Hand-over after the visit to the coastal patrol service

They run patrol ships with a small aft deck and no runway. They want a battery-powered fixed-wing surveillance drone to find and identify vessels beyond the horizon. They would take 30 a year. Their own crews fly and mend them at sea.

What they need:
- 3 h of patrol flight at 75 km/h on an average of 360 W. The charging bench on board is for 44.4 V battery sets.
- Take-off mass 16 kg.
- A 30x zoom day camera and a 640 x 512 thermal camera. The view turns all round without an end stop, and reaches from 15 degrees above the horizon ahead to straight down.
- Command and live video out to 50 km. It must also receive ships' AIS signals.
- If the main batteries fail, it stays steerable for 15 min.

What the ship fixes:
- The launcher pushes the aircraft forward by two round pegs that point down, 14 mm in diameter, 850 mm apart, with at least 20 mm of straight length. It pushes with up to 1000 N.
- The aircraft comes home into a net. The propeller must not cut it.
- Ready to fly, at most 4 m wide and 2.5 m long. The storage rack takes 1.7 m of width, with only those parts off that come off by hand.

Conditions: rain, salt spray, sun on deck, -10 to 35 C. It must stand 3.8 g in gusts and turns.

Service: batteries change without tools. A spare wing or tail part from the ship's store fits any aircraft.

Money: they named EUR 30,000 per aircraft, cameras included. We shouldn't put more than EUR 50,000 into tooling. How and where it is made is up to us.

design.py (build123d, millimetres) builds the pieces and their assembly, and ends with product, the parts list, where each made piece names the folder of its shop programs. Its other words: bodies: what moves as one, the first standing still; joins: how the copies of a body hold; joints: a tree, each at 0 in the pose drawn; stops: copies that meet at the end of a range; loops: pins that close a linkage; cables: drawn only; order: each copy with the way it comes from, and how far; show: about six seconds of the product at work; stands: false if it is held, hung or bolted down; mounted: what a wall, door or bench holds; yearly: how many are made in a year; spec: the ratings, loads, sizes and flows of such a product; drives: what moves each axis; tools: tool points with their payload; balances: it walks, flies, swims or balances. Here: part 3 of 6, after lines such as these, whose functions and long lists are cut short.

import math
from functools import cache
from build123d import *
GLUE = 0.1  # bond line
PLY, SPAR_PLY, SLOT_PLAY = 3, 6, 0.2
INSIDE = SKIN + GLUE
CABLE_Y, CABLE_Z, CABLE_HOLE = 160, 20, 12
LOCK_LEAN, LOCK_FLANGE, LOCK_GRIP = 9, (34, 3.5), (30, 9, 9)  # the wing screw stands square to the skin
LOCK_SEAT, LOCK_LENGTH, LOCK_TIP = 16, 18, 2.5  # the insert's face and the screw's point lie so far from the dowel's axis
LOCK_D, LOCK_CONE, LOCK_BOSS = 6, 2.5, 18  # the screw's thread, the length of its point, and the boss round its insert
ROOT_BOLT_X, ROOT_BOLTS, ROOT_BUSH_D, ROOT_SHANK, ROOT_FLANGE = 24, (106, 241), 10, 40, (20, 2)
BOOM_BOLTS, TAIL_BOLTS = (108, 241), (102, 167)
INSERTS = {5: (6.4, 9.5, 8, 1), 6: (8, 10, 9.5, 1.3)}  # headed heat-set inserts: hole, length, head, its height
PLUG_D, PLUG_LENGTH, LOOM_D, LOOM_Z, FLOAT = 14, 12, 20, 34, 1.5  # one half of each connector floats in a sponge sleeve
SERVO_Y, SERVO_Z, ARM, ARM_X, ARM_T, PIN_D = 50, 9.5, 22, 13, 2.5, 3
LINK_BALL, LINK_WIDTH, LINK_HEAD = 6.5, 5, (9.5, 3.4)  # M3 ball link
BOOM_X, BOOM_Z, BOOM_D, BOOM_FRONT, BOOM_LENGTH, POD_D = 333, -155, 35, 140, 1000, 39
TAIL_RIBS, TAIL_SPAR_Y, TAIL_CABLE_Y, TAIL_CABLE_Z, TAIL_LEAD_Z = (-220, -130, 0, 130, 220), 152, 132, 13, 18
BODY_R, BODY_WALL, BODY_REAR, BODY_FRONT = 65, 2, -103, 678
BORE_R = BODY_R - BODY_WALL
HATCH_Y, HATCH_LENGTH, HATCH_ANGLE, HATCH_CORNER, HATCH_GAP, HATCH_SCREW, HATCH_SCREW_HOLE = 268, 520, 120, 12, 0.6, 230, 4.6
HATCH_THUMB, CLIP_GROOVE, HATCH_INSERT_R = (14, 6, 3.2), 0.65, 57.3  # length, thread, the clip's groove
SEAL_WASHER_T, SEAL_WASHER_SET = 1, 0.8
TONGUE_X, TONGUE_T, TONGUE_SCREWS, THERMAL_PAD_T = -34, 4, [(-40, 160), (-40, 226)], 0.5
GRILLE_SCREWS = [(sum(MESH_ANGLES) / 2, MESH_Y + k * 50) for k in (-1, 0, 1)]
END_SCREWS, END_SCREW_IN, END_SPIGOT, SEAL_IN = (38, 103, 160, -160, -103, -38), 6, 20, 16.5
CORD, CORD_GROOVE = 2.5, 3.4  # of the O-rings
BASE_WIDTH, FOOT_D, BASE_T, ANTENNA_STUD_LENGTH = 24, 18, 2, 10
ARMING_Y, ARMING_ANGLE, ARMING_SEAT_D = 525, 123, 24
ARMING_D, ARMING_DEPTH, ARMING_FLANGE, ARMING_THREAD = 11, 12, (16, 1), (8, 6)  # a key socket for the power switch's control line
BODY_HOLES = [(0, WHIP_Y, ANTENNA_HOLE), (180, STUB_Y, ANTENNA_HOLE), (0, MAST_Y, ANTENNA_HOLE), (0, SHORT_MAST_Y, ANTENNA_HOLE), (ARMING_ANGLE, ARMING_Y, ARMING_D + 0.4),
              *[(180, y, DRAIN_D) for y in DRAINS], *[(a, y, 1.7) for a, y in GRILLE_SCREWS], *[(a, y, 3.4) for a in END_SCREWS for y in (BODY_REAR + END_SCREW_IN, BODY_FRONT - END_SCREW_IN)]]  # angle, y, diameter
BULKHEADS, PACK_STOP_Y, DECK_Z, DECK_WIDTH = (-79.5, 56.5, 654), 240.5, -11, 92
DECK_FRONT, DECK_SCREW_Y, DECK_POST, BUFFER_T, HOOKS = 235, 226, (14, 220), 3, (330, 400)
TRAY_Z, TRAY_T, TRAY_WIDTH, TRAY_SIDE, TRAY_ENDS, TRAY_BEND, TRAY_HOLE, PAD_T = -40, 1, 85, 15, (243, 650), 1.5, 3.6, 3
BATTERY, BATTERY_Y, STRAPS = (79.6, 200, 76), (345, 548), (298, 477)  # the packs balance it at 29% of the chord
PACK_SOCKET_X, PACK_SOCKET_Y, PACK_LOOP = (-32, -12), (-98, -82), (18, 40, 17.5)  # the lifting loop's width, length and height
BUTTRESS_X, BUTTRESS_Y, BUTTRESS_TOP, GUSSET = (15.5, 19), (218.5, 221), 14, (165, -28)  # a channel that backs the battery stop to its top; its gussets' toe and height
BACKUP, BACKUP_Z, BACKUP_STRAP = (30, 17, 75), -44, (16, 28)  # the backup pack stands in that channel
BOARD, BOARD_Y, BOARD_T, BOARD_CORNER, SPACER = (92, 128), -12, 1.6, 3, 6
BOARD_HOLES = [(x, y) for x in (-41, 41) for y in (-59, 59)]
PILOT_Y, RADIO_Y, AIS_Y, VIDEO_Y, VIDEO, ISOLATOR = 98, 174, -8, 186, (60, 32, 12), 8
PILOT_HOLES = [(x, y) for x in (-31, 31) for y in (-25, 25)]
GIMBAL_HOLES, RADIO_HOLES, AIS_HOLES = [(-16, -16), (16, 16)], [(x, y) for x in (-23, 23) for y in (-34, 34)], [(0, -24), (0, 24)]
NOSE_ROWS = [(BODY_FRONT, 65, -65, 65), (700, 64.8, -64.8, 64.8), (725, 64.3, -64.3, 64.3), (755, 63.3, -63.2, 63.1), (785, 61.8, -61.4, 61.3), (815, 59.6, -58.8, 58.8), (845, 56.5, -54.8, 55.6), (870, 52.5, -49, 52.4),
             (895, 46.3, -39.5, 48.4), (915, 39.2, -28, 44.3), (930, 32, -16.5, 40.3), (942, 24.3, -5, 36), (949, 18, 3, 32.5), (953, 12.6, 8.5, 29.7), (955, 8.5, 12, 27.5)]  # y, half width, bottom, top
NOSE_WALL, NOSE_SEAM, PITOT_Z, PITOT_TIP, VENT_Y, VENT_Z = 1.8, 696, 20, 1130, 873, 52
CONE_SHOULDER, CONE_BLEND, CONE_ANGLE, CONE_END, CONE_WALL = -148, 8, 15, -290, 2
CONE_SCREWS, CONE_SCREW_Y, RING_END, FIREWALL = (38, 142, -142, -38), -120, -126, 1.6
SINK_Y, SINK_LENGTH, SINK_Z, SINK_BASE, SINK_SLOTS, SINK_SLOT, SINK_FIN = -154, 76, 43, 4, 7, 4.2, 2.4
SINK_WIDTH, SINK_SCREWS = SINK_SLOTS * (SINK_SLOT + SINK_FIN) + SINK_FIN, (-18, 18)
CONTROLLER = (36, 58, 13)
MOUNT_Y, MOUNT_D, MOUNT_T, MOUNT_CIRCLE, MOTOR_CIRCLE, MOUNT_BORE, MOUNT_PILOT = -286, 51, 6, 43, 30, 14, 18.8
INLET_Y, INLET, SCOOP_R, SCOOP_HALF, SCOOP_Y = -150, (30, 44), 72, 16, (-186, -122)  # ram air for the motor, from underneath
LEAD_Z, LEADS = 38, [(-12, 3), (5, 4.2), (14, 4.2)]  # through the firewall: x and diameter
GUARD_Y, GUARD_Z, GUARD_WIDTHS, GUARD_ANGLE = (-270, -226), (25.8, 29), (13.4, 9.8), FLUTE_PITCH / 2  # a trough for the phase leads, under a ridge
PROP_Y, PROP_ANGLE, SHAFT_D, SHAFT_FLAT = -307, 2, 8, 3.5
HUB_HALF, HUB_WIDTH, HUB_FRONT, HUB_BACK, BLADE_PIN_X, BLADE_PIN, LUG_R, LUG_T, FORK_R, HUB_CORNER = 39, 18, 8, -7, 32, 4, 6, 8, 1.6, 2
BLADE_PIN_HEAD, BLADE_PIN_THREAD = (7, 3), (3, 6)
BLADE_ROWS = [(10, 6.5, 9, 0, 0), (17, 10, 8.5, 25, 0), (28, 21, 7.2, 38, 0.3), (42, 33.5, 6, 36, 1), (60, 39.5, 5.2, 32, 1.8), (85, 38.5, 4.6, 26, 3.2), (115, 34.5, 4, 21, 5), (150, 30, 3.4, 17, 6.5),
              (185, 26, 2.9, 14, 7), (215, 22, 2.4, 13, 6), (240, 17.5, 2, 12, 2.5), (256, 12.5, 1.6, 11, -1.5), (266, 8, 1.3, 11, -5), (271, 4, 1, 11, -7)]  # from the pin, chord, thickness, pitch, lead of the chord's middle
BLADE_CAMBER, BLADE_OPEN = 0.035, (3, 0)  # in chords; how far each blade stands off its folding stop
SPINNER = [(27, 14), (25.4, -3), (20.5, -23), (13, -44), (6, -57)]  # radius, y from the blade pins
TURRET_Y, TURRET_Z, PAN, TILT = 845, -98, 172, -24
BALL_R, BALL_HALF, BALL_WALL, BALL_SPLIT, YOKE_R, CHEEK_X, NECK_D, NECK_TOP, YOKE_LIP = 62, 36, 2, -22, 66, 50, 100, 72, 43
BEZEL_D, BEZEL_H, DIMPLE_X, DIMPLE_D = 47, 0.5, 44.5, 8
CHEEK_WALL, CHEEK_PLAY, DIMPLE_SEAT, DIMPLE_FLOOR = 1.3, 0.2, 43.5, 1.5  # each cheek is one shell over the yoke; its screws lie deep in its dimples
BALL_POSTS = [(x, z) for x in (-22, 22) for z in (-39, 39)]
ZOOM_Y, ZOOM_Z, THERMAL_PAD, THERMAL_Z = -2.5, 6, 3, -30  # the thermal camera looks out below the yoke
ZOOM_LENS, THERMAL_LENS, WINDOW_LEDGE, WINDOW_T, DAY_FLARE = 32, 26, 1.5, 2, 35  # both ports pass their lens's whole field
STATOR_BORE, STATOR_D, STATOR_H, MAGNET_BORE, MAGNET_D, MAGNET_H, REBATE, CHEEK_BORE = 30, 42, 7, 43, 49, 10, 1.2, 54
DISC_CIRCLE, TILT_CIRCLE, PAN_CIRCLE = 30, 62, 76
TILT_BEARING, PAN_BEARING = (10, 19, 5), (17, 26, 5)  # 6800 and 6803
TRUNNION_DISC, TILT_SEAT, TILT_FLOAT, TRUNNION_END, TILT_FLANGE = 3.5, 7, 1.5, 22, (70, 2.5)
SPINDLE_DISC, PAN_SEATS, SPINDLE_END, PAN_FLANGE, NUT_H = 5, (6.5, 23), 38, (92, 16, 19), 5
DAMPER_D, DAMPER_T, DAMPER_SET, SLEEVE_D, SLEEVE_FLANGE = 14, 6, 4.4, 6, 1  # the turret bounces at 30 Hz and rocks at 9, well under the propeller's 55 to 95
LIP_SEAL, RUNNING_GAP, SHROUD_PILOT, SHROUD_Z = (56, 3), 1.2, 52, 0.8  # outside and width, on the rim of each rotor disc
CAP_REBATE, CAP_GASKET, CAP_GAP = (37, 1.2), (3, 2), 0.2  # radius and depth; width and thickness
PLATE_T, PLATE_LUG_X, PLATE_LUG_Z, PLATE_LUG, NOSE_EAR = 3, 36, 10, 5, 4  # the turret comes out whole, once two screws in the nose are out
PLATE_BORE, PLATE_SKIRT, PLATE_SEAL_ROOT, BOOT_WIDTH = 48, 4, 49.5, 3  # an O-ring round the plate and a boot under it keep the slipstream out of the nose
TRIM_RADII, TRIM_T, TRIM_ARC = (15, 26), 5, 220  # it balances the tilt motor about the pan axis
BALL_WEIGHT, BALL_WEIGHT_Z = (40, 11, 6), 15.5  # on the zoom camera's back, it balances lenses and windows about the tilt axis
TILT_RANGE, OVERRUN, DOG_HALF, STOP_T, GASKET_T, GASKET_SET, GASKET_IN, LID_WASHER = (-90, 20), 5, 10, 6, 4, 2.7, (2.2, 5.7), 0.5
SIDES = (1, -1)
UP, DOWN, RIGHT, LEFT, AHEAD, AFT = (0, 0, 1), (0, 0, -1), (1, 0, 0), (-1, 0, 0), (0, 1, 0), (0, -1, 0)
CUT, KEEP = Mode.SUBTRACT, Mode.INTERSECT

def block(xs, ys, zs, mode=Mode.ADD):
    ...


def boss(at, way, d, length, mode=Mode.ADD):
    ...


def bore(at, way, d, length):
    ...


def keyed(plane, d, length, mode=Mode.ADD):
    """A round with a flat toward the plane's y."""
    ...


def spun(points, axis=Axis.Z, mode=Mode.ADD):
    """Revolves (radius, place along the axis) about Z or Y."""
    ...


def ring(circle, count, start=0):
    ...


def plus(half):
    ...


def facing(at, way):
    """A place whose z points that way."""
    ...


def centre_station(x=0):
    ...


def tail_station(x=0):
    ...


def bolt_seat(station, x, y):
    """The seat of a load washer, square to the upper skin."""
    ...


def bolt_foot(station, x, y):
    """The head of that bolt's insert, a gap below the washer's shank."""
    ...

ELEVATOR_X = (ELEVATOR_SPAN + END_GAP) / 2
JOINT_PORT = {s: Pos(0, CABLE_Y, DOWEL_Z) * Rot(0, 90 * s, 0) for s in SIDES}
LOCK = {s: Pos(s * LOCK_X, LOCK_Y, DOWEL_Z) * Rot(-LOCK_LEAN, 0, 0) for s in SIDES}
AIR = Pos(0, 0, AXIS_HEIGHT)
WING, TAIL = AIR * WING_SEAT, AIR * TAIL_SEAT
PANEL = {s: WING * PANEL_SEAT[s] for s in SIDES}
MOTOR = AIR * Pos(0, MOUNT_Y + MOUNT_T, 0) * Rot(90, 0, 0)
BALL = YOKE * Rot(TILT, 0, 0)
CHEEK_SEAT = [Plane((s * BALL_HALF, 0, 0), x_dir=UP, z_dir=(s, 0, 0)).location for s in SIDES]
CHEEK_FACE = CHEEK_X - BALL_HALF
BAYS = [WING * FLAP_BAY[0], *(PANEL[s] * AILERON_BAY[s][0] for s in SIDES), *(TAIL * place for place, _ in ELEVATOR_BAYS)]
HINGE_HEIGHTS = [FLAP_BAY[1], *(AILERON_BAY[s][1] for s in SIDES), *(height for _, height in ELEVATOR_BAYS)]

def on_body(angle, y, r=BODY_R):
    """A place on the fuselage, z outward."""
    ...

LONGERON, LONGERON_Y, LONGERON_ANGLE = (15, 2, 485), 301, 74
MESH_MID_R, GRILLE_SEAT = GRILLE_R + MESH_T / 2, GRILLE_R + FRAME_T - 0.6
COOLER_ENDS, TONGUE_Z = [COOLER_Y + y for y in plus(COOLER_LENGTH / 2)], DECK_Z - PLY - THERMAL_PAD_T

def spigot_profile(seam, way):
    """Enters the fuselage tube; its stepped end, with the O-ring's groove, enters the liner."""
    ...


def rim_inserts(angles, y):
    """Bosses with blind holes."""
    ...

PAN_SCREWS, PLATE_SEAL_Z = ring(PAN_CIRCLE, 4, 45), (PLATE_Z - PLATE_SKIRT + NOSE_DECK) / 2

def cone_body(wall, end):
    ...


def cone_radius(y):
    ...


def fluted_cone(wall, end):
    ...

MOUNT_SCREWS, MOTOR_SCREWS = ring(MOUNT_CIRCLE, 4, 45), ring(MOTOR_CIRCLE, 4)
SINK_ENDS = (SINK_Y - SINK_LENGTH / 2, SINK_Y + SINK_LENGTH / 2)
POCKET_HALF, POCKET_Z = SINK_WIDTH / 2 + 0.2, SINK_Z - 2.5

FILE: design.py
def make_cone_ring():
    """Joins the cone to the fuselage; its firewall parts the motor's wet air from the dry bay."""
    r = BODY_R - CONE_WALL - 0.2
    with BuildPart() as part:
        spun([(0, BODY_REAR - FIREWALL), (60, BODY_REAR - FIREWALL), (60, RING_END), (r - 1, RING_END), (r, RING_END + 1), (r, BODY_REAR - 0.5), *spigot_profile(BODY_REAR, 1), (59.5, BODY_REAR), (0, BODY_REAR)], Axis.Y)
        block(plus(POCKET_HALF + CONE_WALL + 0.4), (RING_END, SINK_ENDS[1] + 2.6), (POCKET_Z, 70), CUT)
        rim_inserts(END_SCREWS, BODY_REAR + END_SCREW_IN)
        rim_inserts(CONE_SCREWS, CONE_SCREW_Y)
        with BuildSketch(Plane.XZ.offset(-BODY_REAR)):
            with Locations((0, LEAD_Z)):
                SlotOverall(38, 8)
        extrude(amount=FIREWALL, mode=CUT)
    return part.part


def make_firewall_grommet():
    with BuildPart() as part:
        with BuildSketch(Plane.XZ):
            SlotOverall(48, 18)
            for x, d in LEADS:
                with Locations((x, 0)):
                    Circle(d / 2, mode=CUT)
        extrude(amount=-3)
    return part.part


def under_cone(points, half):
    """A profile (radius, y) swept so many degrees to each side of the keel."""
    return Solid.revolve(Face(Wire.make_polygon([(0, y, -r) for r, y in points])).rotate(Axis.Y, -half), 2 * half, Axis.Y)


def make_scoop():
    aft, mouth = SCOOP_Y
    with BuildPart() as part:
        add(under_cone([(50, aft), (50, mouth), (SCOOP_R, mouth), (SCOOP_R, aft)], SCOOP_HALF + 5))
        add(cone_body(-1.3, CONE_END), mode=KEEP)
        add(under_cone([(50, aft + 3), (50, mouth), (SCOOP_R, mouth), (SCOOP_R, mouth - 16), (cone_radius(aft + 3) + 0.3, aft + 3)], SCOOP_HALF))
        add(under_cone([(40, aft + 11), (40, mouth + 1), (SCOOP_R - 1.3, mouth + 1), (SCOOP_R - 1.3, mouth - 15.7), (cone_radius(aft + 11), aft + 11)], SCOOP_HALF - 1.3), mode=CUT)
        add(cone_body(-GLUE, CONE_END), mode=CUT)
        for y in SINK_SCREWS:
            bore((0, SINK_Y + y, -SCOOP_R - 1), UP, 4, 20)  # drains, through which a key reaches the controller's screws
    return part.part


def make_lead_guard():
    """Bonded to the roof of the cone, it keeps the phase leads off the motor's bell."""
    with BuildPart() as part:
        for width, lift, mode in zip(GUARD_WIDTHS, (0, 1.2), (Mode.ADD, CUT)):
            with BuildSketch(Plane.YZ):
                Polygon(*[(y, z + lift) for y, z in zip(GUARD_Y, GUARD_Z)], *[(y, 50) for y in GUARD_Y[::-1]], align=None)
            extrude(amount=width / 2, both=True, mode=mode)
        add(fluted_cone(CONE_WALL + GLUE, MOUNT_Y).rotate(Axis.Y, -GUARD_ANGLE), mode=KEEP)
    return part.part


MOUNT = [(MOUNT_BORE / 2, 0), (MOUNT_D / 2 - 0.5, 0), (MOUNT_D / 2, 0.5), (MOUNT_D / 2, MOUNT_T - 0.5), (MOUNT_D / 2 - 0.5, MOUNT_T), (MOUNT_PILOT / 2, MOUNT_T), (MOUNT_PILOT / 2, MOUNT_T + 3), (MOUNT_PILOT / 2 - 0.5, MOUNT_T + 3.5), (MOUNT_BORE / 2, MOUNT_T + 3.5)]


def countersunk(at, d, depth):
    with Locations(at):
        CounterSinkHole(d * 0.5 + 0.2, d * 1.125, depth, 90)


def make_motor_mount():
    with BuildPart() as part:
        spun(MOUNT)
        for x, y in MOUNT_SCREWS:
            bore((x, y, 0), UP, 3, MOUNT_T)
        for x, y in MOTOR_SCREWS:
            countersunk((x, y, MOUNT_T), 4, MOUNT_T)
    return part.part


FORK_IN, FORK_FLOOR, FORK_WIDTH = BLADE_PIN_X - LUG_R - 0.05, LUG_R + 0.05, LUG_T + 0.2


def make_propeller_hub():
    with BuildPart() as part:
        with BuildSketch(Plane.XZ.offset(-HUB_FRONT)):
            RectangleRounded(2 * HUB_HALF, HUB_WIDTH, HUB_CORNER)
            Circle(SHAFT_D / 2, mode=CUT)
        extrude(amount=HUB_FRONT - HUB_BACK)
        with BuildSketch(Plane.XZ.offset(-FORK_FLOOR)):
            with Locations(*[(s * (FORK_IN + 10), 0) for s in SIDES]):
                RectangleRounded(20, FORK_WIDTH, FORK_R)
        extrude(amount=20, mode=CUT)
        for side in SIDES:
            bore((side * BLADE_PIN_X, 0, -HUB_WIDTH), UP, BLADE_PIN, 2 * HUB_WIDTH)
        bore((0, 0, 0), UP, 4, HUB_WIDTH)
    return part.part


def blade_section(run, chord, thickness, pitch, lead):
    """A cambered section, thickest toward its leading edge."""
    a = math.radians(pitch)
    plane = Plane((0, -run, -lead), x_dir=(math.sin(a), 0, -math.cos(a)), z_dir=AFT)
    slim = max(1 - thickness / chord, 0)
    turns = [math.radians(180 + a) for a in (8, *range(30, 331, 30), 352)]
    points = [plane.from_local_coords((chord / 2 * math.cos(t), thickness / 2 * math.sin(t) * (1 + 0.4 * slim * math.cos(t)) + slim * BLADE_CAMBER * chord * math.sin(t) ** 2)) for t in turns]
    return Wire([Edge.make_spline(points, parameters=turns), Edge.make_line(points[-1], points[0])])


def make_propeller_blade():
    """Folded aft; it swings about z. Its leading edge bows forward, and sweeps back to the tip."""
    with BuildPart() as part:
        with BuildSketch() as lug:
            Circle(LUG_R)
            Rectangle(2 * LUG_R, 13, align=(Align.CENTER, Align.MAX))
        extrude(amount=LUG_T / 2, both=True)
        chamfer([edge for edge in part.edges() if abs(abs(edge.center().Z) - LUG_T / 2) < 0.01], 1.3)
        add(Solid.make_loft([blade_section(*row) for row in BLADE_ROWS]))
        bore((0, 0, -LUG_T), UP, BLADE_PIN + 0.08, 2 * LUG_T)
    return part.part


SHAFT_END = -19


def make_spinner():
    with BuildPart() as part:
        for wall, mode in ((0, Mode.ADD), (1.6, CUT)):
            rows = [(r - wall, y) for r, y in (SPINNER[:-1] if wall else SPINNER)]
            with BuildSketch():
                with BuildLine():
                    Spline(*rows)
                    Polyline(rows[-1], (0, rows[-1][1]), (0, rows[0][1]), rows[0])
                make_face()
            revolve(axis=Axis.Y, mode=mode)
        boss((0, SHAFT_END, 0), AFT, 12, 30)
        bore((0, SHAFT_END, 0), AFT, 4.4, 50)
        bore((0, SHAFT_END - 6, 0), AFT, 7.6, 50)
        block(plus(40), (HUB_BACK - 0.4, 20), plus(HUB_WIDTH / 2 + 0.2), CUT)
        bore((0, 0, 10), UP, 4.5, 20)
    return part.part


def make_motor_stator():
    with BuildPart() as part:
        spun([(4.1, 0), (22, 0), (22, -7), (9, -9), (9, -48), (4.1, -48)])
        with BuildSketch(Plane.XY.offset(-45)):
            Circle(12)
            with PolarLocations(15.5, 12):
                Rectangle(8, 5)
            with PolarLocations(19.6, 12):
                Rectangle(1.6, 8.4)
            Circle(8, mode=CUT)
        extrude(amount=30)
        for x, y in MOTOR_SCREWS:
            bore((x, y, 0), DOWN, 4, 7)
    return part.part


ROTOR_Y = MOUNT_Y + MOUNT_T - PROP_Y


def make_motor_rotor():
    collar, thread, end = (ROTOR_Y - y for y in (HUB_FRONT, HUB_BACK, SHAFT_END))
    r = SHAFT_D / 2 - 0.005
    with BuildPart() as part:
        spun([(0, -53), (23, -53), (25, -51), (25, -12), (23.6, -12), (23.6, -49.5), (r, -49.5), (r, collar - 4), (6, collar - 4), (6, collar), (r, collar), (r, thread), (SHAFT_D / 2, thread), (SHAFT_D / 2, end), (2, end), (2, end - 9), (0, end - 9)])
        with Locations((0, 0, -30)):
            with PolarLocations(22.55, 14):
                Box(2.3, 7.5, 30)
        block(plus(4), (SHAFT_FLAT, 5), (collar + 3, thread - 2), CUT)
        for x, y in ring(30, 6):
            bore((x, y, -53), UP, 9, 4)
    return part.part


# ---------------------------------------------------------------- turret
DISC_SCREWS, TILT_SCREWS, YOKE_SCREWS = ring(DISC_CIRCLE, 3), ring(TILT_CIRCLE, 3, 60), ring(DISC_CIRCLE, 4, 45)
SPIGOT_D, CABLE_BORE, SLIP_RING_BORE, SLIP_RING_SEAT, ENCODER_SEAT = 14, 6, 13, 8, 15.5
STATOR_LIFT = 1.2
TILT_SHAFT, TILT_BORE = TILT_BEARING[0] / 2 + 0.005, TILT_BEARING[1] / 2 + 0.01  # k5 and H7: pressed on the trunnion; one floats in its housing, retaining compound locates the other
PAN_SHAFT, PAN_BORE = PAN_BEARING[0] / 2 - 0.01, PAN_BEARING[1] / 2 - 0.005  # f6 and K7: pressed into the housing; on the spindle, retaining compound sets under the nut's light preload
TILT_SHOULDER = TILT_SEAT + TILT_BEARING[2] + TILT_FLOAT
BUSH = (2.7, 4, 5)  # bore, outside, length
TILT_CLEARANCE, PAN_CLEARANCE, NUT_HOLE = 2.9, SLEEVE_D + 2.5, 2
TILT_LEAD_HOLES = [(30.2, -4.5, 6), (30.2, 4.5, 6), (-10, -17.3, BUSH[1] + GLUE)]  # x, y, diameter


def rotor_disc(disc):
    """The part that spindle and trunnion share: spigot, disc, and the rebate for the magnet ring."""
    seat = MAGNET_BORE / 2 - 0.03
    return [(SPIGOT_D / 2 - 0.4, -2), (SPIGOT_D / 2, -1.6), (SPIGOT_D / 2, 0), (MAGNET_D / 2 - 0.4, 0), (MAGNET_D / 2, 0.4), (MAGNET_D / 2, disc - REBATE), (seat, disc - REBATE), (seat, disc - 0.3), (seat - 0.3, disc)]


def stator_hub(disc):
    """The seat of a stator and its shoulder."""
    z = disc + STATOR_LIFT
    return [(STATOR_BORE / 2 - 0.4, z), (STATOR_BORE / 2 - 0.02, z + 0.4), (STATOR_BORE / 2 - 0.02, z + STATOR_H), (17, z + STATOR_H)]


TRUNNION = [(CABLE_BORE / 2, -2), *rotor_disc(TRUNNION_DISC), (6.25, TRUNNION_DISC), (6.25, TILT_SEAT), (TILT_SHAFT, TILT_SEAT), (TILT_SHAFT, TRUNNION_END - 0.5), (TILT_SHAFT - 0.5, TRUNNION_END), (CABLE_BORE / 2, TRUNNION_END)]
TILT_HOUSING = [(TILT_BORE + 0.4, TRUNNION_DISC + STATOR_LIFT), *stator_hub(TRUNNION_DISC), (17, CHEEK_FACE - 1), (CHEEK_BORE / 2 - 0.1, CHEEK_FACE - 1), (CHEEK_BORE / 2 - 0.1, CHEEK_FACE), (TILT_FLANGE[0] / 2, CHEEK_FACE),
                (TILT_FLANGE[0] / 2, CHEEK_FACE + TILT_FLANGE[1]), (8, CHEEK_FACE + TILT_FLANGE[1]), (8, TILT_SHOULDER), (TILT_BORE, TILT_SHOULDER), (TILT_BORE, TRUNNION_DISC + STATOR_LIFT + 0.4)]
NUT_Z = PAN_SEATS[1] + PAN_BEARING[2]
PAN_RELIEF = (NUT_Z - 1, NUT_Z + 1, 15.6)  # from, to, diameter
PAN_SPINDLE = [(SLIP_RING_SEAT / 2, -2), *rotor_disc(SPINDLE_DISC), (9.75, SPINDLE_DISC), (9.75, PAN_SEATS[0]), (PAN_SHAFT, PAN_SEATS[0]), (PAN_SHAFT, PAN_RELIEF[0]), (PAN_RELIEF[2] / 2, PAN_RELIEF[0]),
               (PAN_RELIEF[2] / 2, PAN_RELIEF[1]), (PAN_SHAFT, PAN_RELIEF[1]), (PAN_SHAFT, NUT_Z + NUT_H), (ENCODER_SEAT / 2, NUT_Z + NUT_H + 0.75), (ENCODER_SEAT / 2, SPINDLE_END),
               (SLIP_RING_BORE / 2, SPINDLE_END), (SLIP_RING_BORE / 2, 12), (SLIP_RING_SEAT / 2, 12)]
PAN_HOUSING = [(PAN_BORE + 0.3, SPINDLE_DISC + STATOR_LIFT), *stator_hub(SPINDLE_DISC), (17, PAN_FLANGE[1] - 1), (SHROUD_PILOT / 2, PAN_FLANGE[1] - 1), (SHROUD_PILOT / 2, PAN_FLANGE[1]),
               (PAN_FLANGE[0] / 2, PAN_FLANGE[1]), (PAN_FLANGE[0] / 2, PAN_FLANGE[2]), (16, PAN_FLANGE[2]), (16, NUT_Z - 0.5), (15.5, NUT_Z),
               (PAN_BORE + 0.3, NUT_Z), (PAN_BORE, NUT_Z - 0.3), (PAN_BORE, PAN_SEATS[1]), (11.5, PAN_SEATS[1]), (11.5, PAN_SEATS[0] + PAN_BEARING[2]), (PAN_BORE, PAN_SEATS[0] + PAN_BEARING[2]), (PAN_BORE, SPINDLE_DISC + STATOR_LIFT + 0.3)]
PAN_NUT = [(PAN_BEARING[0] / 2, 0), (9.9, 0), (9.9, 0.6), (13.5, 0.6), (13.5, NUT_H), (PAN_BEARING[0] / 2, NUT_H)]
NUT_HOLES, PAN_LEAD_HOLE = ring(22.5, 2), (-20.1, 0, BUSH[1] + GLUE)


def make_tilt_trunnion():
    with BuildPart() as part:
        spun(TRUNNION)
        for x, y in DISC_SCREWS:
            countersunk((x, y, TRUNNION_DISC), 3, TRUNNION_DISC)
    return part.part


def make_tilt_housing():
    with BuildPart() as part:
        spun(TILT_HOUSING)
        for x, y in TILT_SCREWS:
            bore((x, y, 0), UP, TILT_CLEARANCE, 20)
        for x, y, d in TILT_LEAD_HOLES:
            bore((x, y, 0), UP, d, 20)
    return part.part


def make_pan_spindle():
    with BuildPart() as part:
        spun(PAN_SPINDLE)
        for x, y in YOKE_SCREWS:
            bore((x, y, 0), UP, 3, SPINDLE_DISC)
    return part.part


def make_pan_housing():
    with BuildPart() as part:
        spun(PAN_HOUSING)
        for x, y, d in [(x, y, PAN_CLEARANCE) for x, y in PAN_SCREWS] + [PAN_LEAD_HOLE]:
            bore((x, y, 0), UP, d, 30)
    return part.part


def make_pan_nut():
    with BuildPart() as part:
        spun(PAN_NUT)
        for x, y in NUT_HOLES:
            bore((x, y, 0), UP, NUT_HOLE, NUT_H)
    return part.part


PAN_CAP_TOP = SPINDLE_END + 4


def make_pan_cap():
    with BuildPart() as part:
        spun([(16.1, PAN_FLANGE[2]), (18, PAN_FLANGE[2]), (18, PAN_CAP_TOP), (6.3, PAN_CAP_TOP), (6.3, PAN_CAP_TOP - 2), (16.1, PAN_CAP_TOP - 2)])
        bore((0, 0, NUT_Z + NUT_H + 2.5), AFT, 4, 20)
    return part.part


def make_pan_shroud():
    """Shuts the pan motor in, and holds its lip seal."""
    seat, shoulder = LIP_SEAL[0] / 2 + GLUE, SHROUD_Z + LIP_SEAL[1]
    with BuildPart() as part:
        spun([(seat, SHROUD_Z), (seat + 1.2, SHROUD_Z), (seat + 1.2, PAN_FLANGE[1]), (SHROUD_PILOT / 2 + GLUE, PAN_FLANGE[1]), (SHROUD_PILOT / 2 + GLUE, shoulder), (seat, shoulder)])
    return part.part


def make_turret_damper():
    """Soft foam. One lies on each side of the pan housing's flange; the sleeve through them sets their squeeze."""
    with BuildPart() as part:
        with BuildSketch():
            Circle(DAMPER_D / 2)
            Circle(SLEEVE_D / 2, mode=CUT)
        extrude(amount=DAMPER_T)
    return part.part


def make_turret_boot():
    """Closed-cell foam, bonded to the pan housing's flange and to the plate; it stays tight as the turret bounces."""
    return sleeve(PLATE_BORE, PLATE_BORE + 2 * BOOT_WIDTH, DAMPER_T)


SLEEVE_Z = PAN_FLANGE[1] - DAMPER_SET - SLEEVE_FLANGE


def make_damper_sleeve():
    length = PAN_FLANGE[2] + DAMPER_SET - SLEEVE_Z
    return turned([(2.15, 0), (DAMPER_D / 2, 0), (DAMPER_D / 2, SLEEVE_FLANGE), (SLEEVE_D / 2, SLEEVE_FLANGE), (SLEEVE_D / 2, length), (2.15, length)])


def sector(radii, heights, start, end):
    with BuildSketch(Plane.XZ.rotated((0, 0, start))) as section:
        with Locations((sum(radii) / 2, sum(heights) / 2)):
            Rectangle(radii[1] - radii[0], heights[1] - heights[0])
    revolve(section.sketch, Axis.Z, end - start)


def make_tilt_dog():
    """Sits on the encoder side's trunnion, where the other has its magnet ring."""
    with BuildPart() as part:
        sector((MAGNET_BORE / 2 + GLUE, MAGNET_D / 2), (TRUNNION_DISC - REBATE, TRUNNION_DISC + 3), 0, 360)
        sector((18.7, MAGNET_D / 2), (TRUNNION_DISC + GLUE, CHEEK_FACE - 3), -DOG_HALF, DOG_HALF)
    return part.part


def make_tilt_stop():
    """Catches the dog just past each end of the range, so that a hand can't wind up the leads."""
    room = DOG_HALF + OVERRUN
    with BuildPart() as part:
        sector((17.2, CHEEK_BORE / 2 - 1), (CHEEK_FACE - 1 - STOP_T, CHEEK_FACE - 1), room - TILT_RANGE[0], 360 - room - TILT_RANGE[1])
    return part.part


def make_trim_weight():
    with BuildPart() as part:
        sector(TRIM_RADII, (0, TRIM_T), 180 - TRIM_ARC / 2, 180 + TRIM_ARC / 2)
    return part.part


def make_ball_weight():
    with BuildPart() as part:
        with BuildSketch():
            RectangleRounded(*BALL_WEIGHT[:2], 2)
        extrude(amount=BALL_WEIGHT[2])
    return part.part


def drum(r, half):
    """A ball with two flat sides."""
    with BuildPart() as part:
        with BuildSketch():
            Circle(r)
            Rectangle(2 * half, r + 1, align=(Align.CENTER, Align.MAX), mode=KEEP)
        revolve(axis=Axis.X)
    return part.part


DIMPLES = [facing((0, s * DIMPLE_SEAT, DIMPLE_X - BALL_HALF), (0, s, 0)) for s in SIDES]  # on a cheek
DIMPLE_BOSS = DIMPLE_D + 2.4
CHEEK_INSERTS = [*[Pos(x, y, CHEEK_FACE) for x, y in TILT_SCREWS], *[place * Pos(0, 0, -DIMPLE_FLOOR) for place in DIMPLES]]


def make_turret_yoke():
    """The frame under the cheeks. Its closed neck carries the leads from the slip ring to them, and runs in the nose's collar."""
    room, roof = BALL_HALF + RUNNING_GAP, NECK_TOP - 1.5
    with BuildPart() as pocket:
        spun([(22, 35), (NECK_D / 2 - 4, 35), (NECK_D / 2 - 4, 45), (NECK_D / 2 - 1.6, 48), (NECK_D / 2 - 1.6, roof), (22, roof)])
        block(plus(30), plus(3.5), (NECK_TOP - 7, roof))
        add(drum(BALL_R + 2.8, room + 1.6), mode=CUT)
        block(plus(room + 1.6), plus(70), (0, YOKE_LIP + 1.6), CUT)
    with BuildPart() as part:
        add(drum(YOKE_R - CHEEK_WALL - CHEEK_PLAY, CHEEK_X))
        boss((0, 0, YOKE_LIP), UP, NECK_D - 0.4, NECK_TOP - YOKE_LIP)
        add(drum(BALL_R + RUNNING_GAP, room), mode=CUT)
        block(plus(room), plus(70), (-70, YOKE_LIP), CUT)
        add(pocket.part, mode=CUT)
        bore((-70, 0, 0), RIGHT, CHEEK_BORE, 140)
        bore((0, 0, NECK_TOP), DOWN, SPIGOT_D + 0.2, 7)
        for x, y in YOKE_SCREWS:
            bore((x, y, NECK_TOP), DOWN, 3.4, 20)
            bore((x, y, NECK_TOP - 6), DOWN, 6.2, 20)
        for seat, side in zip(map(Plane, CHEEK_SEAT), SIDES):
            bore(seat.origin, seat.z_dir, LIP_SEAL[0] + 2 * GLUE, RUNNING_GAP + LIP_SEAL[1])
            with BuildSketch(seat.offset(CHEEK_FACE)):
                Circle(YOKE_LIP - 0.3)
                Circle(CAP_REBATE[0], mode=CUT)
            extrude(amount=-CAP_REBATE[1], mode=CUT)
            block((side * 41, side * CHEEK_X), plus(6.5), (29.5, 35.2), CUT)
            block((side * 41, side * 47.5), plus(6.5), (30, 38), CUT)
            half = DIMPLE_BOSS / 2 + CHEEK_PLAY
            for way in SIDES:
                block((side * (DIMPLE_X - half), side * YOKE_R), (way * (DIMPLE_SEAT - DIMPLE_FLOOR), way * YOKE_R), plus(half), CUT)
            for mouth in [Plane(seat.location * place) for place in CHEEK_INSERTS]:
                bore(mouth.origin, -mouth.z_dir, 3.5, 4)
                bore(mouth.origin, -mouth.z_dir, 2.8, 6)
    return part.part


CAP_SEAT = CHEEK_FACE + TILT_FLANGE[1]


def dome(r, base):
    """What a sphere about the middle of the ball has beyond that plane of a cheek."""
    with BuildPart() as part:
        with BuildSketch(Plane.XZ):
            with Locations((0, -BALL_HALF)):
                Circle(r)
            with Locations((0, base)):
                Rectangle(r, r, align=Align.MIN, mode=KEEP)
        revolve(axis=Axis.Z)
    return part.part


def make_cheek_cap():
    """One smooth shell from the ball to the neck. It slides on over the yoke, and a ledge inside it presses the gasket."""
    ledge = CHEEK_FACE + CAP_GAP
    with BuildPart() as room:
        add(dome(YOKE_R - CHEEK_WALL, 0))
        spun([(CAP_REBATE[0] - 0.2, ledge), (YOKE_R, ledge), (YOKE_R, ledge + 1.5), (CAP_REBATE[0] - 0.2, ledge + 1.5)], mode=CUT)
        for side in SIDES:
            block(plus(DIMPLE_BOSS / 2), (side * (DIMPLE_SEAT - DIMPLE_FLOOR), side * YOKE_R), (DIMPLE_X - BALL_HALF - DIMPLE_BOSS / 2, YOKE_R), CUT)
    with BuildPart() as part:
        add(dome(YOKE_R, RUNNING_GAP))
        add(room.part, mode=CUT)
        block((YOKE_LIP - CHEEK_PLAY, YOKE_R), plus(YOKE_R), (0, YOKE_R), CUT)
        for seat in map(Plane, DIMPLES):
            bore(seat.origin, seat.z_dir, DIMPLE_D, 15)
            bore(seat.origin, -seat.z_dir, 2.9, DIMPLE_FLOOR)
    return part.part


def make_cap_gasket():
    with BuildPart() as part:
        with BuildSketch():
            Circle(CAP_REBATE[0] + 0.3 + CAP_GASKET[0])
            Circle(CAP_REBATE[0] + 0.3, mode=CUT)
        extrude(amount=CAP_GASKET[1])
    return part.part


WINDOWS = [(ZOOM_Z, 54, 36), (THERMAL_Z, 41.5, 28)]  # height, seat, diameter
EAR_T, LID_SEAT, LID_VENT = 3, BALL_SPLIT - 5, 2.5 - BALL_R
THERMAL_Y = BALL_SPLIT + EAR_T + THERMAL_PAD


def ball_rim(outer, inner, thickness):
    """A ring on the ball's split, between two depths under its outside."""
    with BuildSketch(Plane.XZ.offset(-BALL_SPLIT)) as rim:
        for depth, mode in ((outer, Mode.ADD), (inner, CUT)):
            with BuildSketch(mode=mode):
                Circle(math.sqrt(BALL_R ** 2 - BALL_SPLIT ** 2) - depth)
                Rectangle(2 * (BALL_HALF - depth), 2 * BALL_R, mode=KEEP)
    return extrude(rim.sketch, thickness, mode=Mode.PRIVATE)


def make_camera_ball():
    with BuildPart() as room:
        add(drum(BALL_R - BALL_WALL, BALL_HALF - BALL_WALL))
        for side in SIDES:
            bore((side * (BALL_HALF - 7), 0, 0), (side, 0, 0), 40, 7)
        for x, z in BALL_POSTS:
            bore((x, BALL_SPLIT + EAR_T, z), AHEAD, 7.5, 80)
        for z, seat, d in WINDOWS:
            bore((0, seat - WINDOW_LEDGE, z), AHEAD, d + 6, 30)
        add(ball_rim(-1, GASKET_IN[1], -2.5), mode=CUT)
    with BuildPart() as part:
        boss((0, 0, ZOOM_Z), AHEAD, BEZEL_D, BALL_R + 1)
        add(drum(BALL_R + BEZEL_H, BALL_HALF), mode=KEEP)
        add(drum(BALL_R, BALL_HALF))
        split(bisect_by=Plane.XZ.offset(-BALL_SPLIT), keep=Keep.BOTTOM)
        add(room.part, mode=CUT)
        bore((-70, 0, 0), RIGHT, SPIGOT_D + 0.2, 140)
        for z, seat, d in WINDOWS:
            bore((0, seat, z), AHEAD, d + 2 * GLUE, 30)
            bore((0, seat - 10, z), AHEAD, d - 2 * WINDOW_LEDGE, 30)
        z, seat, d = WINDOWS[0]
        with Locations(facing((0, seat + WINDOW_T, z), AHEAD)):
            Cone(d / 2 + GLUE, d / 2 + GLUE + 10 * math.tan(math.radians(DAY_FLARE)), 10, align=(Align.CENTER, Align.CENTER, Align.MIN), mode=CUT)
        for x, z in BALL_POSTS:
            bore((x, BALL_SPLIT + EAR_T, z), AHEAD, 3.5, 4)
            bore((x, BALL_SPLIT + EAR_T, z), AHEAD, 2.8, 7)
        for seat in map(Plane, CHEEK_SEAT):
            for x, y in DISC_SCREWS:
                bore(seat.from_local_coords((x, y, 0)), -seat.z_dir, 4, 5)
                bore(seat.from_local_coords((x, y, 0)), -seat.z_dir, 3.3, 8)
    return part.part


def make_lid_gasket():
    with BuildPart() as part:
        add(ball_rim(GASKET_IN[0] + 0.2, GASKET_IN[1] - 0.2, GASKET_T))
    return part.part


def make_ball_lid():
    with BuildPart() as room:
        add(drum(BALL_R - BALL_WALL, BALL_HALF - BALL_WALL))
        for x, z in BALL_POSTS:
            bore((x, BALL_SPLIT, z), AFT, 9, 80)
        bore((0, LID_VENT + 4.5, 0), AFT, 12, 10)
        add(ball_rim(-1, GASKET_IN[1], GASKET_SET + 1.6), mode=CUT)
    with BuildPart() as part:
        add(drum(BALL_R, BALL_HALF))
        split(bisect_by=Plane.XZ.offset(-BALL_SPLIT), keep=Keep.TOP)
        add(room.part, mode=CUT)
        add(ball_rim(GASKET_IN[0], GASKET_IN[1] + 0.5, GASKET_SET), mode=CUT)
        for x, z in BALL_POSTS:
            bore((x, BALL_SPLIT, z), AFT, 2.9, 40)
            bore((x, LID_SEAT + LID_WASHER, z), AFT, 6.4, 40)
        bore((0, LID_VENT + 6, 0), AFT, 5 + 2 * GLUE, 10)
        bore((0, LID_VENT, 0), AFT, 9.4, 10)
    return part.part


ZOOM, ZOOM_REAR, ZOOM_SCREWS, THERMAL_SCREWS = 22, -40, (-8, 14), (-7, 7)
CRADLE_TOP, THERMAL_CORE = ZOOM_Z + ZOOM + 2.2, 28


def make_camera_cradle():
    with BuildPart() as part:
        block(plus(27), (BALL_SPLIT, BALL_SPLIT + EAR_T), (-43, 43))
        block(plus(ZOOM + 2.2), (BALL_SPLIT, 24), (2 * ZOOM_Z - CRADLE_TOP, CRADLE_TOP))
        block(plus(11.5), (BALL_SPLIT, THERMAL_Y), (THERMAL_Z - 10, THERMAL_Z + 10))
        block(plus(ZOOM + 0.2), (-30, 30), (ZOOM_Z - ZOOM - 0.3, ZOOM_Z + ZOOM), CUT)
        bore((-30, 2, ZOOM_Z), RIGHT, 30, 60)
        block(plus(8), (THERMAL_Y + THERMAL_CORE - 1, 30), (THERMAL_Z, ZOOM_Z), CUT)
        for x, z in BALL_POSTS:
            bore((x, BALL_SPLIT, z), AHEAD, 2.9, EAR_T)
        for x in THERMAL_SCREWS:
            bore((x, BALL_SPLIT, THERMAL_Z), AHEAD, 2.9, EAR_T + THERMAL_PAD)
            bore((x, BALL_SPLIT, THERMAL_Z), AHEAD, 5.4, THERMAL_PAD)
        for y in ZOOM_SCREWS:
            bore((0, ZOOM_Y + y, CRADLE_TOP), DOWN, 2.9, 3)
        for z in (-26, 36):
            bore((-15, BALL_SPLIT, z), AHEAD, 4, EAR_T)
    return part.part


# ---------------------------------------------------------------- bought units
def turned(points):
    with BuildPart() as part:
        spun(points)
    return part.part


def sleeve(inner, outer, height):
    return turned([(inner / 2, 0), (outer / 2, 0), (outer / 2, height), (inner / 2, height)])


def make_turret_stator():
    with BuildPart() as part:
        with BuildSketch():
            Circle(STATOR_D / 2)
            Circle(STATOR_BORE / 2, mode=CUT)
            with PolarLocations(STATOR_D / 2, 18):
                Rectangle(7, 1.6, mode=CUT)
        extrude(amount=STATOR_H)
    return part.part


def make_turret_rotor():
    return turned([(MAGNET_BORE / 2, 0), (MAGNET_D / 2, 0), (MAGNET_D / 2, MAGNET_H), (MAGNET_BORE / 2 + 0.3, MAGNET_H), (MAGNET_BORE / 2, MAGNET_H - 0.3)])


def make_lip_seal():
    """Its lip points to the weather, at z = 0."""
    shaft, (outer, width) = MAGNET_D / 2, LIP_SEAL
    return turned([(shaft - 0.1, 0.2), (shaft + 0.4, 0), (outer / 2 - 1, width - 1), (outer / 2 - 1, 0), (outer / 2, 0), (outer / 2, width), (outer / 2 - 1.4, width), (shaft - 0.1, 0.7)])


def make_wave_spring():
    """Three waves, drawn 0.3 taller than its room."""
    t, rise = 0.25, TILT_FLOAT + 0.3 - 0.25
    rims = [[Edge.make_spline([Vector(r * math.cos(a), r * math.sin(a), rise * (1 + math.cos(3 * a)) / 2) for a in (math.pi * (half + k / 18) for k in range(19))]) for r in (7.7, 9.3)] for half in (0, 1)]
    with BuildPart() as part:
        for inner, outer in rims:
            add(Solid.extrude(Face.make_surface_from_curves(inner, outer), (0, 0, t)))
    return part.part


def make_slip_ring_body():
    return turned([(0, 2), (11, 2), (11, 0), (6.2, 0), (6.2, -26), (4.1, -26), (4.1, -18), (0, -18)])


def make_slip_ring_rotor():
    return turned([(0, -18.2), (SLIP_RING_SEAT / 2 - 0.03, -18.2), (SLIP_RING_SEAT / 2 - 0.03, -38), (0, -38)])


def make_zoom_camera():
    with BuildPart() as part:
        block(plus(ZOOM), (ZOOM_REAR, 42), plus(ZOOM))
        fillet(part.edges().filter_by(Axis.Y), 4)
        boss((0, 42, 0), AHEAD, ZOOM_LENS, 12)
        for y in ZOOM_SCREWS:
            bore((0, y, ZOOM), DOWN, 2.5, 5)
    return part.part


def make_thermal_camera():
    with BuildPart() as part:
        block(plus(10.5), (0, THERMAL_CORE), plus(10.5))
        boss((0, THERMAL_CORE, 0), AHEAD, THERMAL_LENS, 27)
        for x in THERMAL_SCREWS:
            bore((x, 0, 0), AHEAD, 2.5, 5)
    return part.part


def make_window(d):
    return turned([(0, 0), (d / 2, 0), (d / 2, WINDOW_T), (0, WINDOW_T)])


def case(size, holes=(), d=3, depth=6, plugs=()):
    """An electronics box on z = 0, with tapped holes below and sockets (x, y, width, length) on top."""
    with BuildPart() as part:
        with BuildSketch():
            RectangleRounded(*size[:2], min(3, size[0] / 6))
        extrude(amount=size[2])
        for x, y in holes:
            bore((x, y, 0), UP, d, depth)
        for x, y, width, length in plugs:
            block((x - width / 2, x + width / 2), (y - length / 2, y + length / 2), (size[2], size[2] + 4))
    return part.part


def make_autopilot():
    with BuildPart() as part:
        add(case((74, 62, 14), PILOT_HOLES, plugs=[(s * 29, y, 7, 16) for s in SIDES for y in (-12, 12)]))
        block(plus(19), plus(19), (14, 30))
    return part.part


def make_radio():
    with BuildPart() as part:
        add(case((56, 80, 16), RADIO_HOLES))
        for k in range(8):
            block((6.5 * k - 23.75, 6.5 * k - 21.75), plus(34), (16, 24))
    return part.part


def make_motor_controller():
    with BuildPart() as part:
        add(case(CONTROLLER))
        for y in SINK_SCREWS:
            bore((0, y, 0), UP, 2.9, CONTROLLER[2])
    return part.part


def make_thermal_pad():
    with BuildPart() as part:
        block(plus(17), plus(28), (0, THERMAL_PAD_T))
        for y in SINK_SCREWS:
            bore((0, y, 0), UP, 3.5, 1)
    return part.part


def make_cooler_pad():
    with BuildPart() as part:
        block((-DECK_WIDTH / 2, TONGUE_X), COOLER_ENDS, (TONGUE_Z, TONGUE_Z + THERMAL_PAD_T))
        for x, y in TONGUE_SCREWS:
            bore((x, y, TONGUE_Z), UP, 3.5, THERMAL_PAD_T)
    return part.part


def make_backup_strap():
    with BuildPart() as part:
        with BuildSketch(Plane.XY.offset(BACKUP_STRAP[0])):
            for wall, mode in ((1.2, Mode.ADD), (0, CUT)):
                with Locations((0, BUTTRESS_Y[0] - wall)):
                    RectangleRounded(BACKUP[0] + 2 * wall, BUTTRESS_Y[1] - BUTTRESS_Y[0] + BACKUP[1] + 2 * wall, wall + 0.1, align=(Align.CENTER, Align.MIN), mode=mode)
        extrude(amount=BACKUP_STRAP[1] - BACKUP_STRAP[0])
    return part.part

def make_battery():
    with BuildPart() as part:
        block(plus(BATTERY[0] / 2), plus(BATTERY[1] / 2), (0, BATTERY[2]))
        fillet(part.edges().filter_by(Axis.Y), 4)
        block(PACK_SOCKET_X, PACK_SOCKET_Y, (BATTERY[2], BATTERY[2] + 10))
        width, length, height = PACK_LOOP
        with BuildSketch(Plane.YZ):
            with Locations((PACK_SOCKET_Y[0] + length / 2, BATTERY[2])):
                RectangleRounded(length, 2 * height, 9)
                RectangleRounded(length - 2.4, 2 * height - 2.4, 7.8, mode=CUT)
        extrude(amount=width / 2, both=True)
    return part.part


BATTERY_Z = TRAY_Z + TRAY_T + PAD_T


def make_battery_strap():
    height = BATTERY_Z + BATTERY[2] - TRAY_Z
    with BuildPart() as part:
        with BuildSketch(Plane.XZ) as band:
            for wall, mode in ((1.2, Mode.ADD), (0, CUT)):
                side = [(TRAY_WIDTH / 2 + wall, TRAY_Z - wall), (TRAY_WIDTH / 2 + wall, TRAY_Z + TRAY_SIDE), (BATTERY[0] / 2 + wall, TRAY_Z + TRAY_SIDE + 8), (BATTERY[0] / 2 + wall, TRAY_Z + height + wall)]
                with BuildSketch(mode=mode) as loop:
                    Polygon(*side, *[(-x, z) for x, z in side[::-1]], align=None)
                    fillet(loop.vertices().group_by(Axis.Y)[-1], 4 + wall)
                    fillet(loop.vertices().group_by(Axis.Y)[0], TRAY_BEND + TRAY_T + wall)
        extrude(amount=10, both=True)
    return part.part


def make_power_board():
    with BuildPart() as part:
        with BuildSketch():
            RectangleRounded(*BOARD, BOARD_CORNER)
            with Locations(*BOARD_HOLES):
                Circle(1.6, mode=CUT)
        extrude(amount=BOARD_T)
    return part.part


ANTENNA_STUD = [(3, 0), (3, -ANTENNA_STUD_LENGTH), (0, -ANTENNA_STUD_LENGTH)]


def make_mast_antenna():
    return turned([(0, 176), (5, 176), (6, 175), (6, 22), (7, 20), (7, 0), *ANTENNA_STUD])


def make_stub_antenna():
    return turned([(0, 68), (5, 68), (6.5, 66.5), (6.5, 0), *ANTENNA_STUD])


def make_whip_antenna():
    return turned([(0, 166), (2.5, 165), (2.5, 152), (1.5, 150), (1.5, 88), (3, 84), (5, 36), (6.5, 30), (6.5, 5), (8, 4), (8, 0), *ANTENNA_STUD])


PITOT_ROOT = 928


def make_pitot_probe():
    length, nose = PITOT_TIP - PITOT_ROOT, NOSE_ROWS[-1][0] - PITOT_ROOT
    return turned([(0.8, 0), (3, 0), (3, nose), (4.5, nose), (4.5, nose + 78), (3, nose + 82), (3, length - 6), (1.5, length), (0.8, length)])


def make_vent_plug():
    return turned([(0, 2.6), (4, 2.6), (4.5, 2), (4.5, 0), (2.5, 0), (2.5, -5), (0, -5)])


def make_arming_socket():
    (flange, t), (d, length) = ARMING_FLANGE, ARMING_THREAD
    return turned([(0, -ARMING_DEPTH), (ARMING_D / 2, -ARMING_DEPTH), (ARMING_D / 2, 0), (flange / 2, 0), (flange / 2, t), (d / 2, t), (d / 2, -length), (0, -length)])


def make_arming_plug():
    d, length = ARMING_THREAD
    with BuildPart() as part:
        spun([*shank(d, length), (d / 2, 0), (10, 0), (10, 3.5), (8.5, 5), (0, 5)])
        for x, y in ring(20.6, 16):
            bore((x, y, 0), UP, 1.6, 5)
    return part.part


def keyed_socket(d, length, mouth):
    with BuildPart() as part:
        keyed(Plane.XY.offset(-length), d, length)
        keyed(Plane.XY.offset(-7), mouth, 7, CUT)
    return part.part


def keyed_plug(d, mouth):
    """The chamfer of its nose finds the socket, and turns it in its sleeve."""
    with BuildPart() as part:
        keyed(Plane.XY.offset(-PLUG_LENGTH), d, PLUG_LENGTH)
        keyed(Plane.XY, mouth - 0.2, 6.5)
        chamfer(part.faces().sort_by(Axis.Z)[-1].edges(), 0.8)
    return part.part


def make_joint_socket():
    return keyed_socket(PLUG_D, PLUG_LENGTH, PLUG_D - 4)


def make_joint_plug():
    return keyed_plug(PLUG_D, PLUG_D - 4)


def make_loom_socket():
    return keyed_socket(LOOM_D, LOOM_Z - INSIDE, LOOM_D - 4)


def make_loom_plug():
    return keyed_plug(LOOM_D, LOOM_D - 4)


def make_wing_lock_screw():
    """A wing screw with a cone point. Three turns back free the panel."""
    (flange, t), (length, width, height) = LOCK_FLANGE, LOCK_GRIP
    with BuildPart() as part:
        with BuildSketch(Plane.YZ):
            with Locations((0, t)):
                Ellipse(length / 2, height)
                Rectangle(length, height, align=(Align.CENTER, Align.MIN), mode=KEEP)
        extrude(amount=width / 2, both=True)
        fillet(part.edges().filter_by(GeomType.ELLIPSE), 2)
        spun([(0, -LOCK_LENGTH), (LOCK_D / 2 - LOCK_CONE, -LOCK_LENGTH), (LOCK_D / 2, LOCK_CONE - LOCK_LENGTH), (LOCK_D / 2, 0), (flange / 2, 0), (flange / 2, t - 1.5), (flange / 2 - 1.5, t), (0, t)])
    return part.part


def make_thumb_screw(length, thread, neck, head, height):
    """Captive: it is threaded at its tip only."""
    with BuildPart() as part:
        spun([(0, -length), (1.6, -length), (2, 0.4 - length), (2, thread - length), (neck / 2, thread - length), (neck / 2, 0), (head / 2, 0), (head / 2, height * 0.6), (head / 4, height), (0, height)])
        for x, y in ring(head + 0.6, 12):
            bore((x, y, 0), UP, 1.6, height)
    return part.part


def make_hatch_screw():
    """Its clip sits in a groove above the thread."""
    with BuildPart() as part:
        add(make_thumb_screw(*HATCH_THUMB, 11, 4))
        boss((0, 0, 0), DOWN, 4, HATCH_THUMB[0] - HATCH_THUMB[1] - CLIP_GROOVE)
    return part.part


def make_sponge_sleeve(d):
    """As it lies, on the connector's flat."""
    with BuildPart() as part:
        keyed(Plane.XY, d + 2 * FLOAT, PLUG_LENGTH)
        keyed(Plane.XY, d + GLUE, PLUG_LENGTH, CUT)
    return part.part


def make_sealing_washer(inner, outer):
    """At its free thickness, about the gap that it is squeezed to."""
    sunk = (SEAL_WASHER_T - SEAL_WASHER_SET) / 2
    return turned([(inner / 2, -sunk), (outer / 2, -sunk), (outer / 2, SEAL_WASHER_T - sunk), (inner / 2, SEAL_WASHER_T - sunk)])


def make_spacer():
    with BuildPart() as part:
        with BuildSketch():
            RegularPolygon(2.75, 6, major_radius=False)
        extrude(amount=SPACER)
        boss((0, 0, 0), DOWN, 3, 6)
        bore((0, 0, SPACER), DOWN, 3, 5)
    return part.part


def make_isolator():
    return turned([(0, -6), (1.5, -6), (1.5, 0), (4, 0), (4, ISOLATOR), (1.5, ISOLATOR), (1.5, ISOLATOR + 4), (0, ISOLATOR + 4)])


def make_o_ring(root):
    """As it lies in its groove, stretched by 2%."""
    with BuildPart() as part:
        Torus(root + CORD / 2, CORD / 2)
    return part.part


# ---------------------------------------------------------------- standard parts
def socket_screw(points, top_z, key):
    with BuildPart() as part:
        spun(points)
        with BuildSketch(Plane.XY.offset(top_z)):
            RegularPolygon(key / 2, 6, major_radius=False)
        extrude(amount=-key * 0.55, mode=CUT)
    return part.part


def shank(d, length):
    return [(0, -length), (0.38 * d, -length), (d / 2, 0.12 * d - length)]


@cache
def make_cap_screw(d, length):
    head, key = {2.5: (4.5, 2), 3: (5.5, 2.5), 4: (7, 3), 6: (10, 5)}[d]
    return socket_screw([*shank(d, length), (d / 2, 0), (head / 2, 0), (head / 2, 0.9 * d), (head / 2 - 0.1 * d, d), (0, d)], d, key)


@cache
def make_button_screw(d, length):
    head, height, key = {2.5: (4.7, 1.4, 1.5), 3: (5.7, 1.65, 2)}[d]
    return socket_screw([*shank(d, length), (d / 2, 0), (head / 2, 0), (head / 2, 0.15 * height), (0.45 * head, 0.45 * height), (0.6 * key + 0.1, height), (0, height)], height, key)


@cache
def make_countersunk_screw(d, length):
    return socket_screw([*shank(d, length), (d / 2, -0.62 * d), (1.12 * d, 0), (0, 0)], 0, {3: 2, 4: 2.5, 5: 3}[d])


def make_set_screw():
    return socket_screw([*shank(4, 5), (2, 0), (0, 0)], 0, 2)


@cache
def make_tapping_screw():
    with BuildPart() as part:
        spun([(0, -6.5), (0.2, -6.5), (1.1, -4.7), (1.1, 0), (2.1, 0), (2.1, 1.1), (1.4, 1.8), (0, 1.8)])
        block(plus(1.1), plus(0.25), (0.9, 2), CUT)
        block(plus(0.25), plus(1.1), (0.9, 2), CUT)
    return part.part


@cache
def make_insert(d, length):
    return turned([(d / 2, 0), (d / 2 + 0.5, 0), (d / 2 + 0.5, -length), (d / 2, -length)])


@cache
def make_headed_insert(d):
    hole, length, head, height = INSERTS[d]
    return turned([(d / 2, 0), (head / 2, 0), (head / 2, -height), (hole / 2, -height), (hole / 2, -length), (d / 2, -length)])


@cache
def make_nut(d, flats, height):
    with BuildPart() as part:
        with BuildSketch():
            RegularPolygon(flats / 2, 6, major_radius=False)
            Circle(d / 2, mode=CUT)
        extrude(amount=height)
    return part.part


@cache
def make_lock_nut(d):
    flats, body, height = {3: (5.5, 2.4, 4), 8: (13, 6.8, 9.2)}[d]
    with BuildPart() as part:
        add(make_nut(d, flats, body))
        spun([(d / 2, body), (0.47 * flats, body), (0.47 * flats, (body + 2 * height) / 3), (0.4 * flats, height), (d / 2, height)])
    return part.part


def make_blade_pin():
    """A shoulder screw, a slip fit in the hub."""
    r, (head, height), (d, length) = BLADE_PIN / 2 - 0.01, BLADE_PIN_HEAD, BLADE_PIN_THREAD
    return socket_screw([*shank(d, HUB_WIDTH + length), (d / 2, -HUB_WIDTH), (r, -HUB_WIDTH), (r, 0), (head / 2, 0), (head / 2, height - 0.3), (head / 2 - 0.3, height), (0, height)], height, 2.5)


# ---------------------------------------------------------------- places
FLIP, OVER, ALONG_X, ALONG_Y = Rot(180, 0, 0), Rot(0, 180, 0), Rot(0, 90, 0), Rot(-90, 0, 0)
OUTBOARD = {s: Rot(0, 0, 90 - 90 * s) for s in SIDES}
SINK_PLACE, DECK, DECK_UNDER = AIR * Pos(0, SINK_Y, SINK_Z), AIR * Pos(0, 0, DECK_Z), AIR * Pos(0, 0, DECK_Z - PLY)
BOOM_SEATS = [WING * bolt_seat(centre_station(), s * BOOM_X, y).location for s in SIDES for y in BOOM_BOLTS]
TAIL_SEATS = [TAIL * bolt_seat(tail_station(), s * BOOM_X, y).location for s in SIDES for y in TAIL_BOLTS]
BOOM_FEET = [WING * bolt_foot(centre_station(), s * BOOM_X, y).location for s in SIDES for y in BOOM_BOLTS]
TAIL_FEET = [TAIL * bolt_foot(tail_station(), s * BOOM_X, y).location for s in SIDES for y in TAIL_BOLTS]
WING_PORTS = [PANEL[s] * JOINT_PORT[s] for s in SIDES]
BOOM_PORTS = [WING * Pos(s * BOOM_X, CABLE_Y, 0) * OVER for s in SIDES]
TAIL_PORTS = [TAIL * Pos(s * BOOM_X, TAIL_CABLE_Y, 0) * OVER for s in SIDES]
LOCKS = [PANEL[s] * LOCK[s] for s in SIDES]
SOCKETS = [place * Pos(0, 0, -gap) for places, gap in ((WING_PORTS, GLUE), (BOOM_PORTS, INSIDE), (TAIL_PORTS, INSIDE)) for place in places]
SHORT_SEATS, LONG_SEATS = BOOM_SEATS[::2] + TAIL_SEATS, BOOM_SEATS[1::2]
ROOT_SEATS = [WING * Pos(s * ROOT_BOLT_X, y, 0) * FLIP for s in SIDES for y in ROOT_BOLTS]
LINK_X = ARM_X + ARM_T + LINK_WIDTH / 2
LINKS = [place * Pos(LINK_X, y, SERVO_Z - ARM) * ALONG_X for place in BAYS for y in (SERVO_Y, 0)]
END_PLACES = [AIR * on_body(angle, y) for y in (BODY_REAR + END_SCREW_IN, BODY_FRONT - END_SCREW_IN) for angle in END_SCREWS]
END_PLACES += [AIR * on_body(angle, CONE_SCREW_Y) for angle in CONE_SCREWS]
ANTENNAS = [AIR * on_body(angle, y) for angle, y, _ in BODY_HOLES[:4]]
ANTENNA_SEAT = BASE_T + SEAL_WASHER_SET
HATCH_PLACES = [AIR * Pos(0, HATCH_Y + s * HATCH_SCREW, 0) for s in SIDES]
PACK_BUFFERS = [PACK_STOP_Y + PLY / 2, *[y + BATTERY[1] / 2 for y in BATTERY_Y]]
GRILLE_PLACES = [AIR * on_body(angle, y, GRILLE_SEAT) for angle, y in GRILLE_SCREWS]
LONGERONS = [AIR * on_body(s * LONGERON_ANGLE, LONGERON_Y, math.sqrt((BORE_R - 0.03) ** 2 - (LONGERON[0] / 2) ** 2)) for s in SIDES]
ARMING = AIR * on_body(ARMING_ANGLE, ARMING_Y, BODY_R + BASE_T)
BODY_ENDS = [AIR * facing((0, BODY_REAR, 0), AHEAD), AIR * facing((0, BODY_FRONT, 0), AFT)]
SWITCH_Y, BACKUP_Y = sum(HOOKS) / 2, BUTTRESS_Y[1] + BACKUP[1] / 2
FLANGE_FACE = MOTOR * Pos(0, 0, MOUNT_T + MOUNT_Y - CONE_END)
ELEVATORS = [TAIL * Pos(s * ELEVATOR_X, 0, 0) for s in SIDES]
TILT_ENCODER, PAN_ENCODER = Pos(0, 0, CAP_SEAT), Pos(0, 0, NUT_Z + NUT_H + 1)
PLATE_LUGS = [AIR * facing((s * PLATE_LUG_X, TURRET_Y - PLATE_LUG, PLATE_LUG_Z), AFT) for s in SIDES]
ZOOM_PLACE, TILT_BACK = BALL * Pos(0, ZOOM_Y, ZOOM_Z), Pos(0, 0, TILT_SEAT + TILT_BEARING[2])


def hinge_place(k, x):
    """On hinge line k, at x along it from the middle of its servo bay."""
    return BAYS[k] * Pos(x, 0, HINGE_HEIGHTS[k])
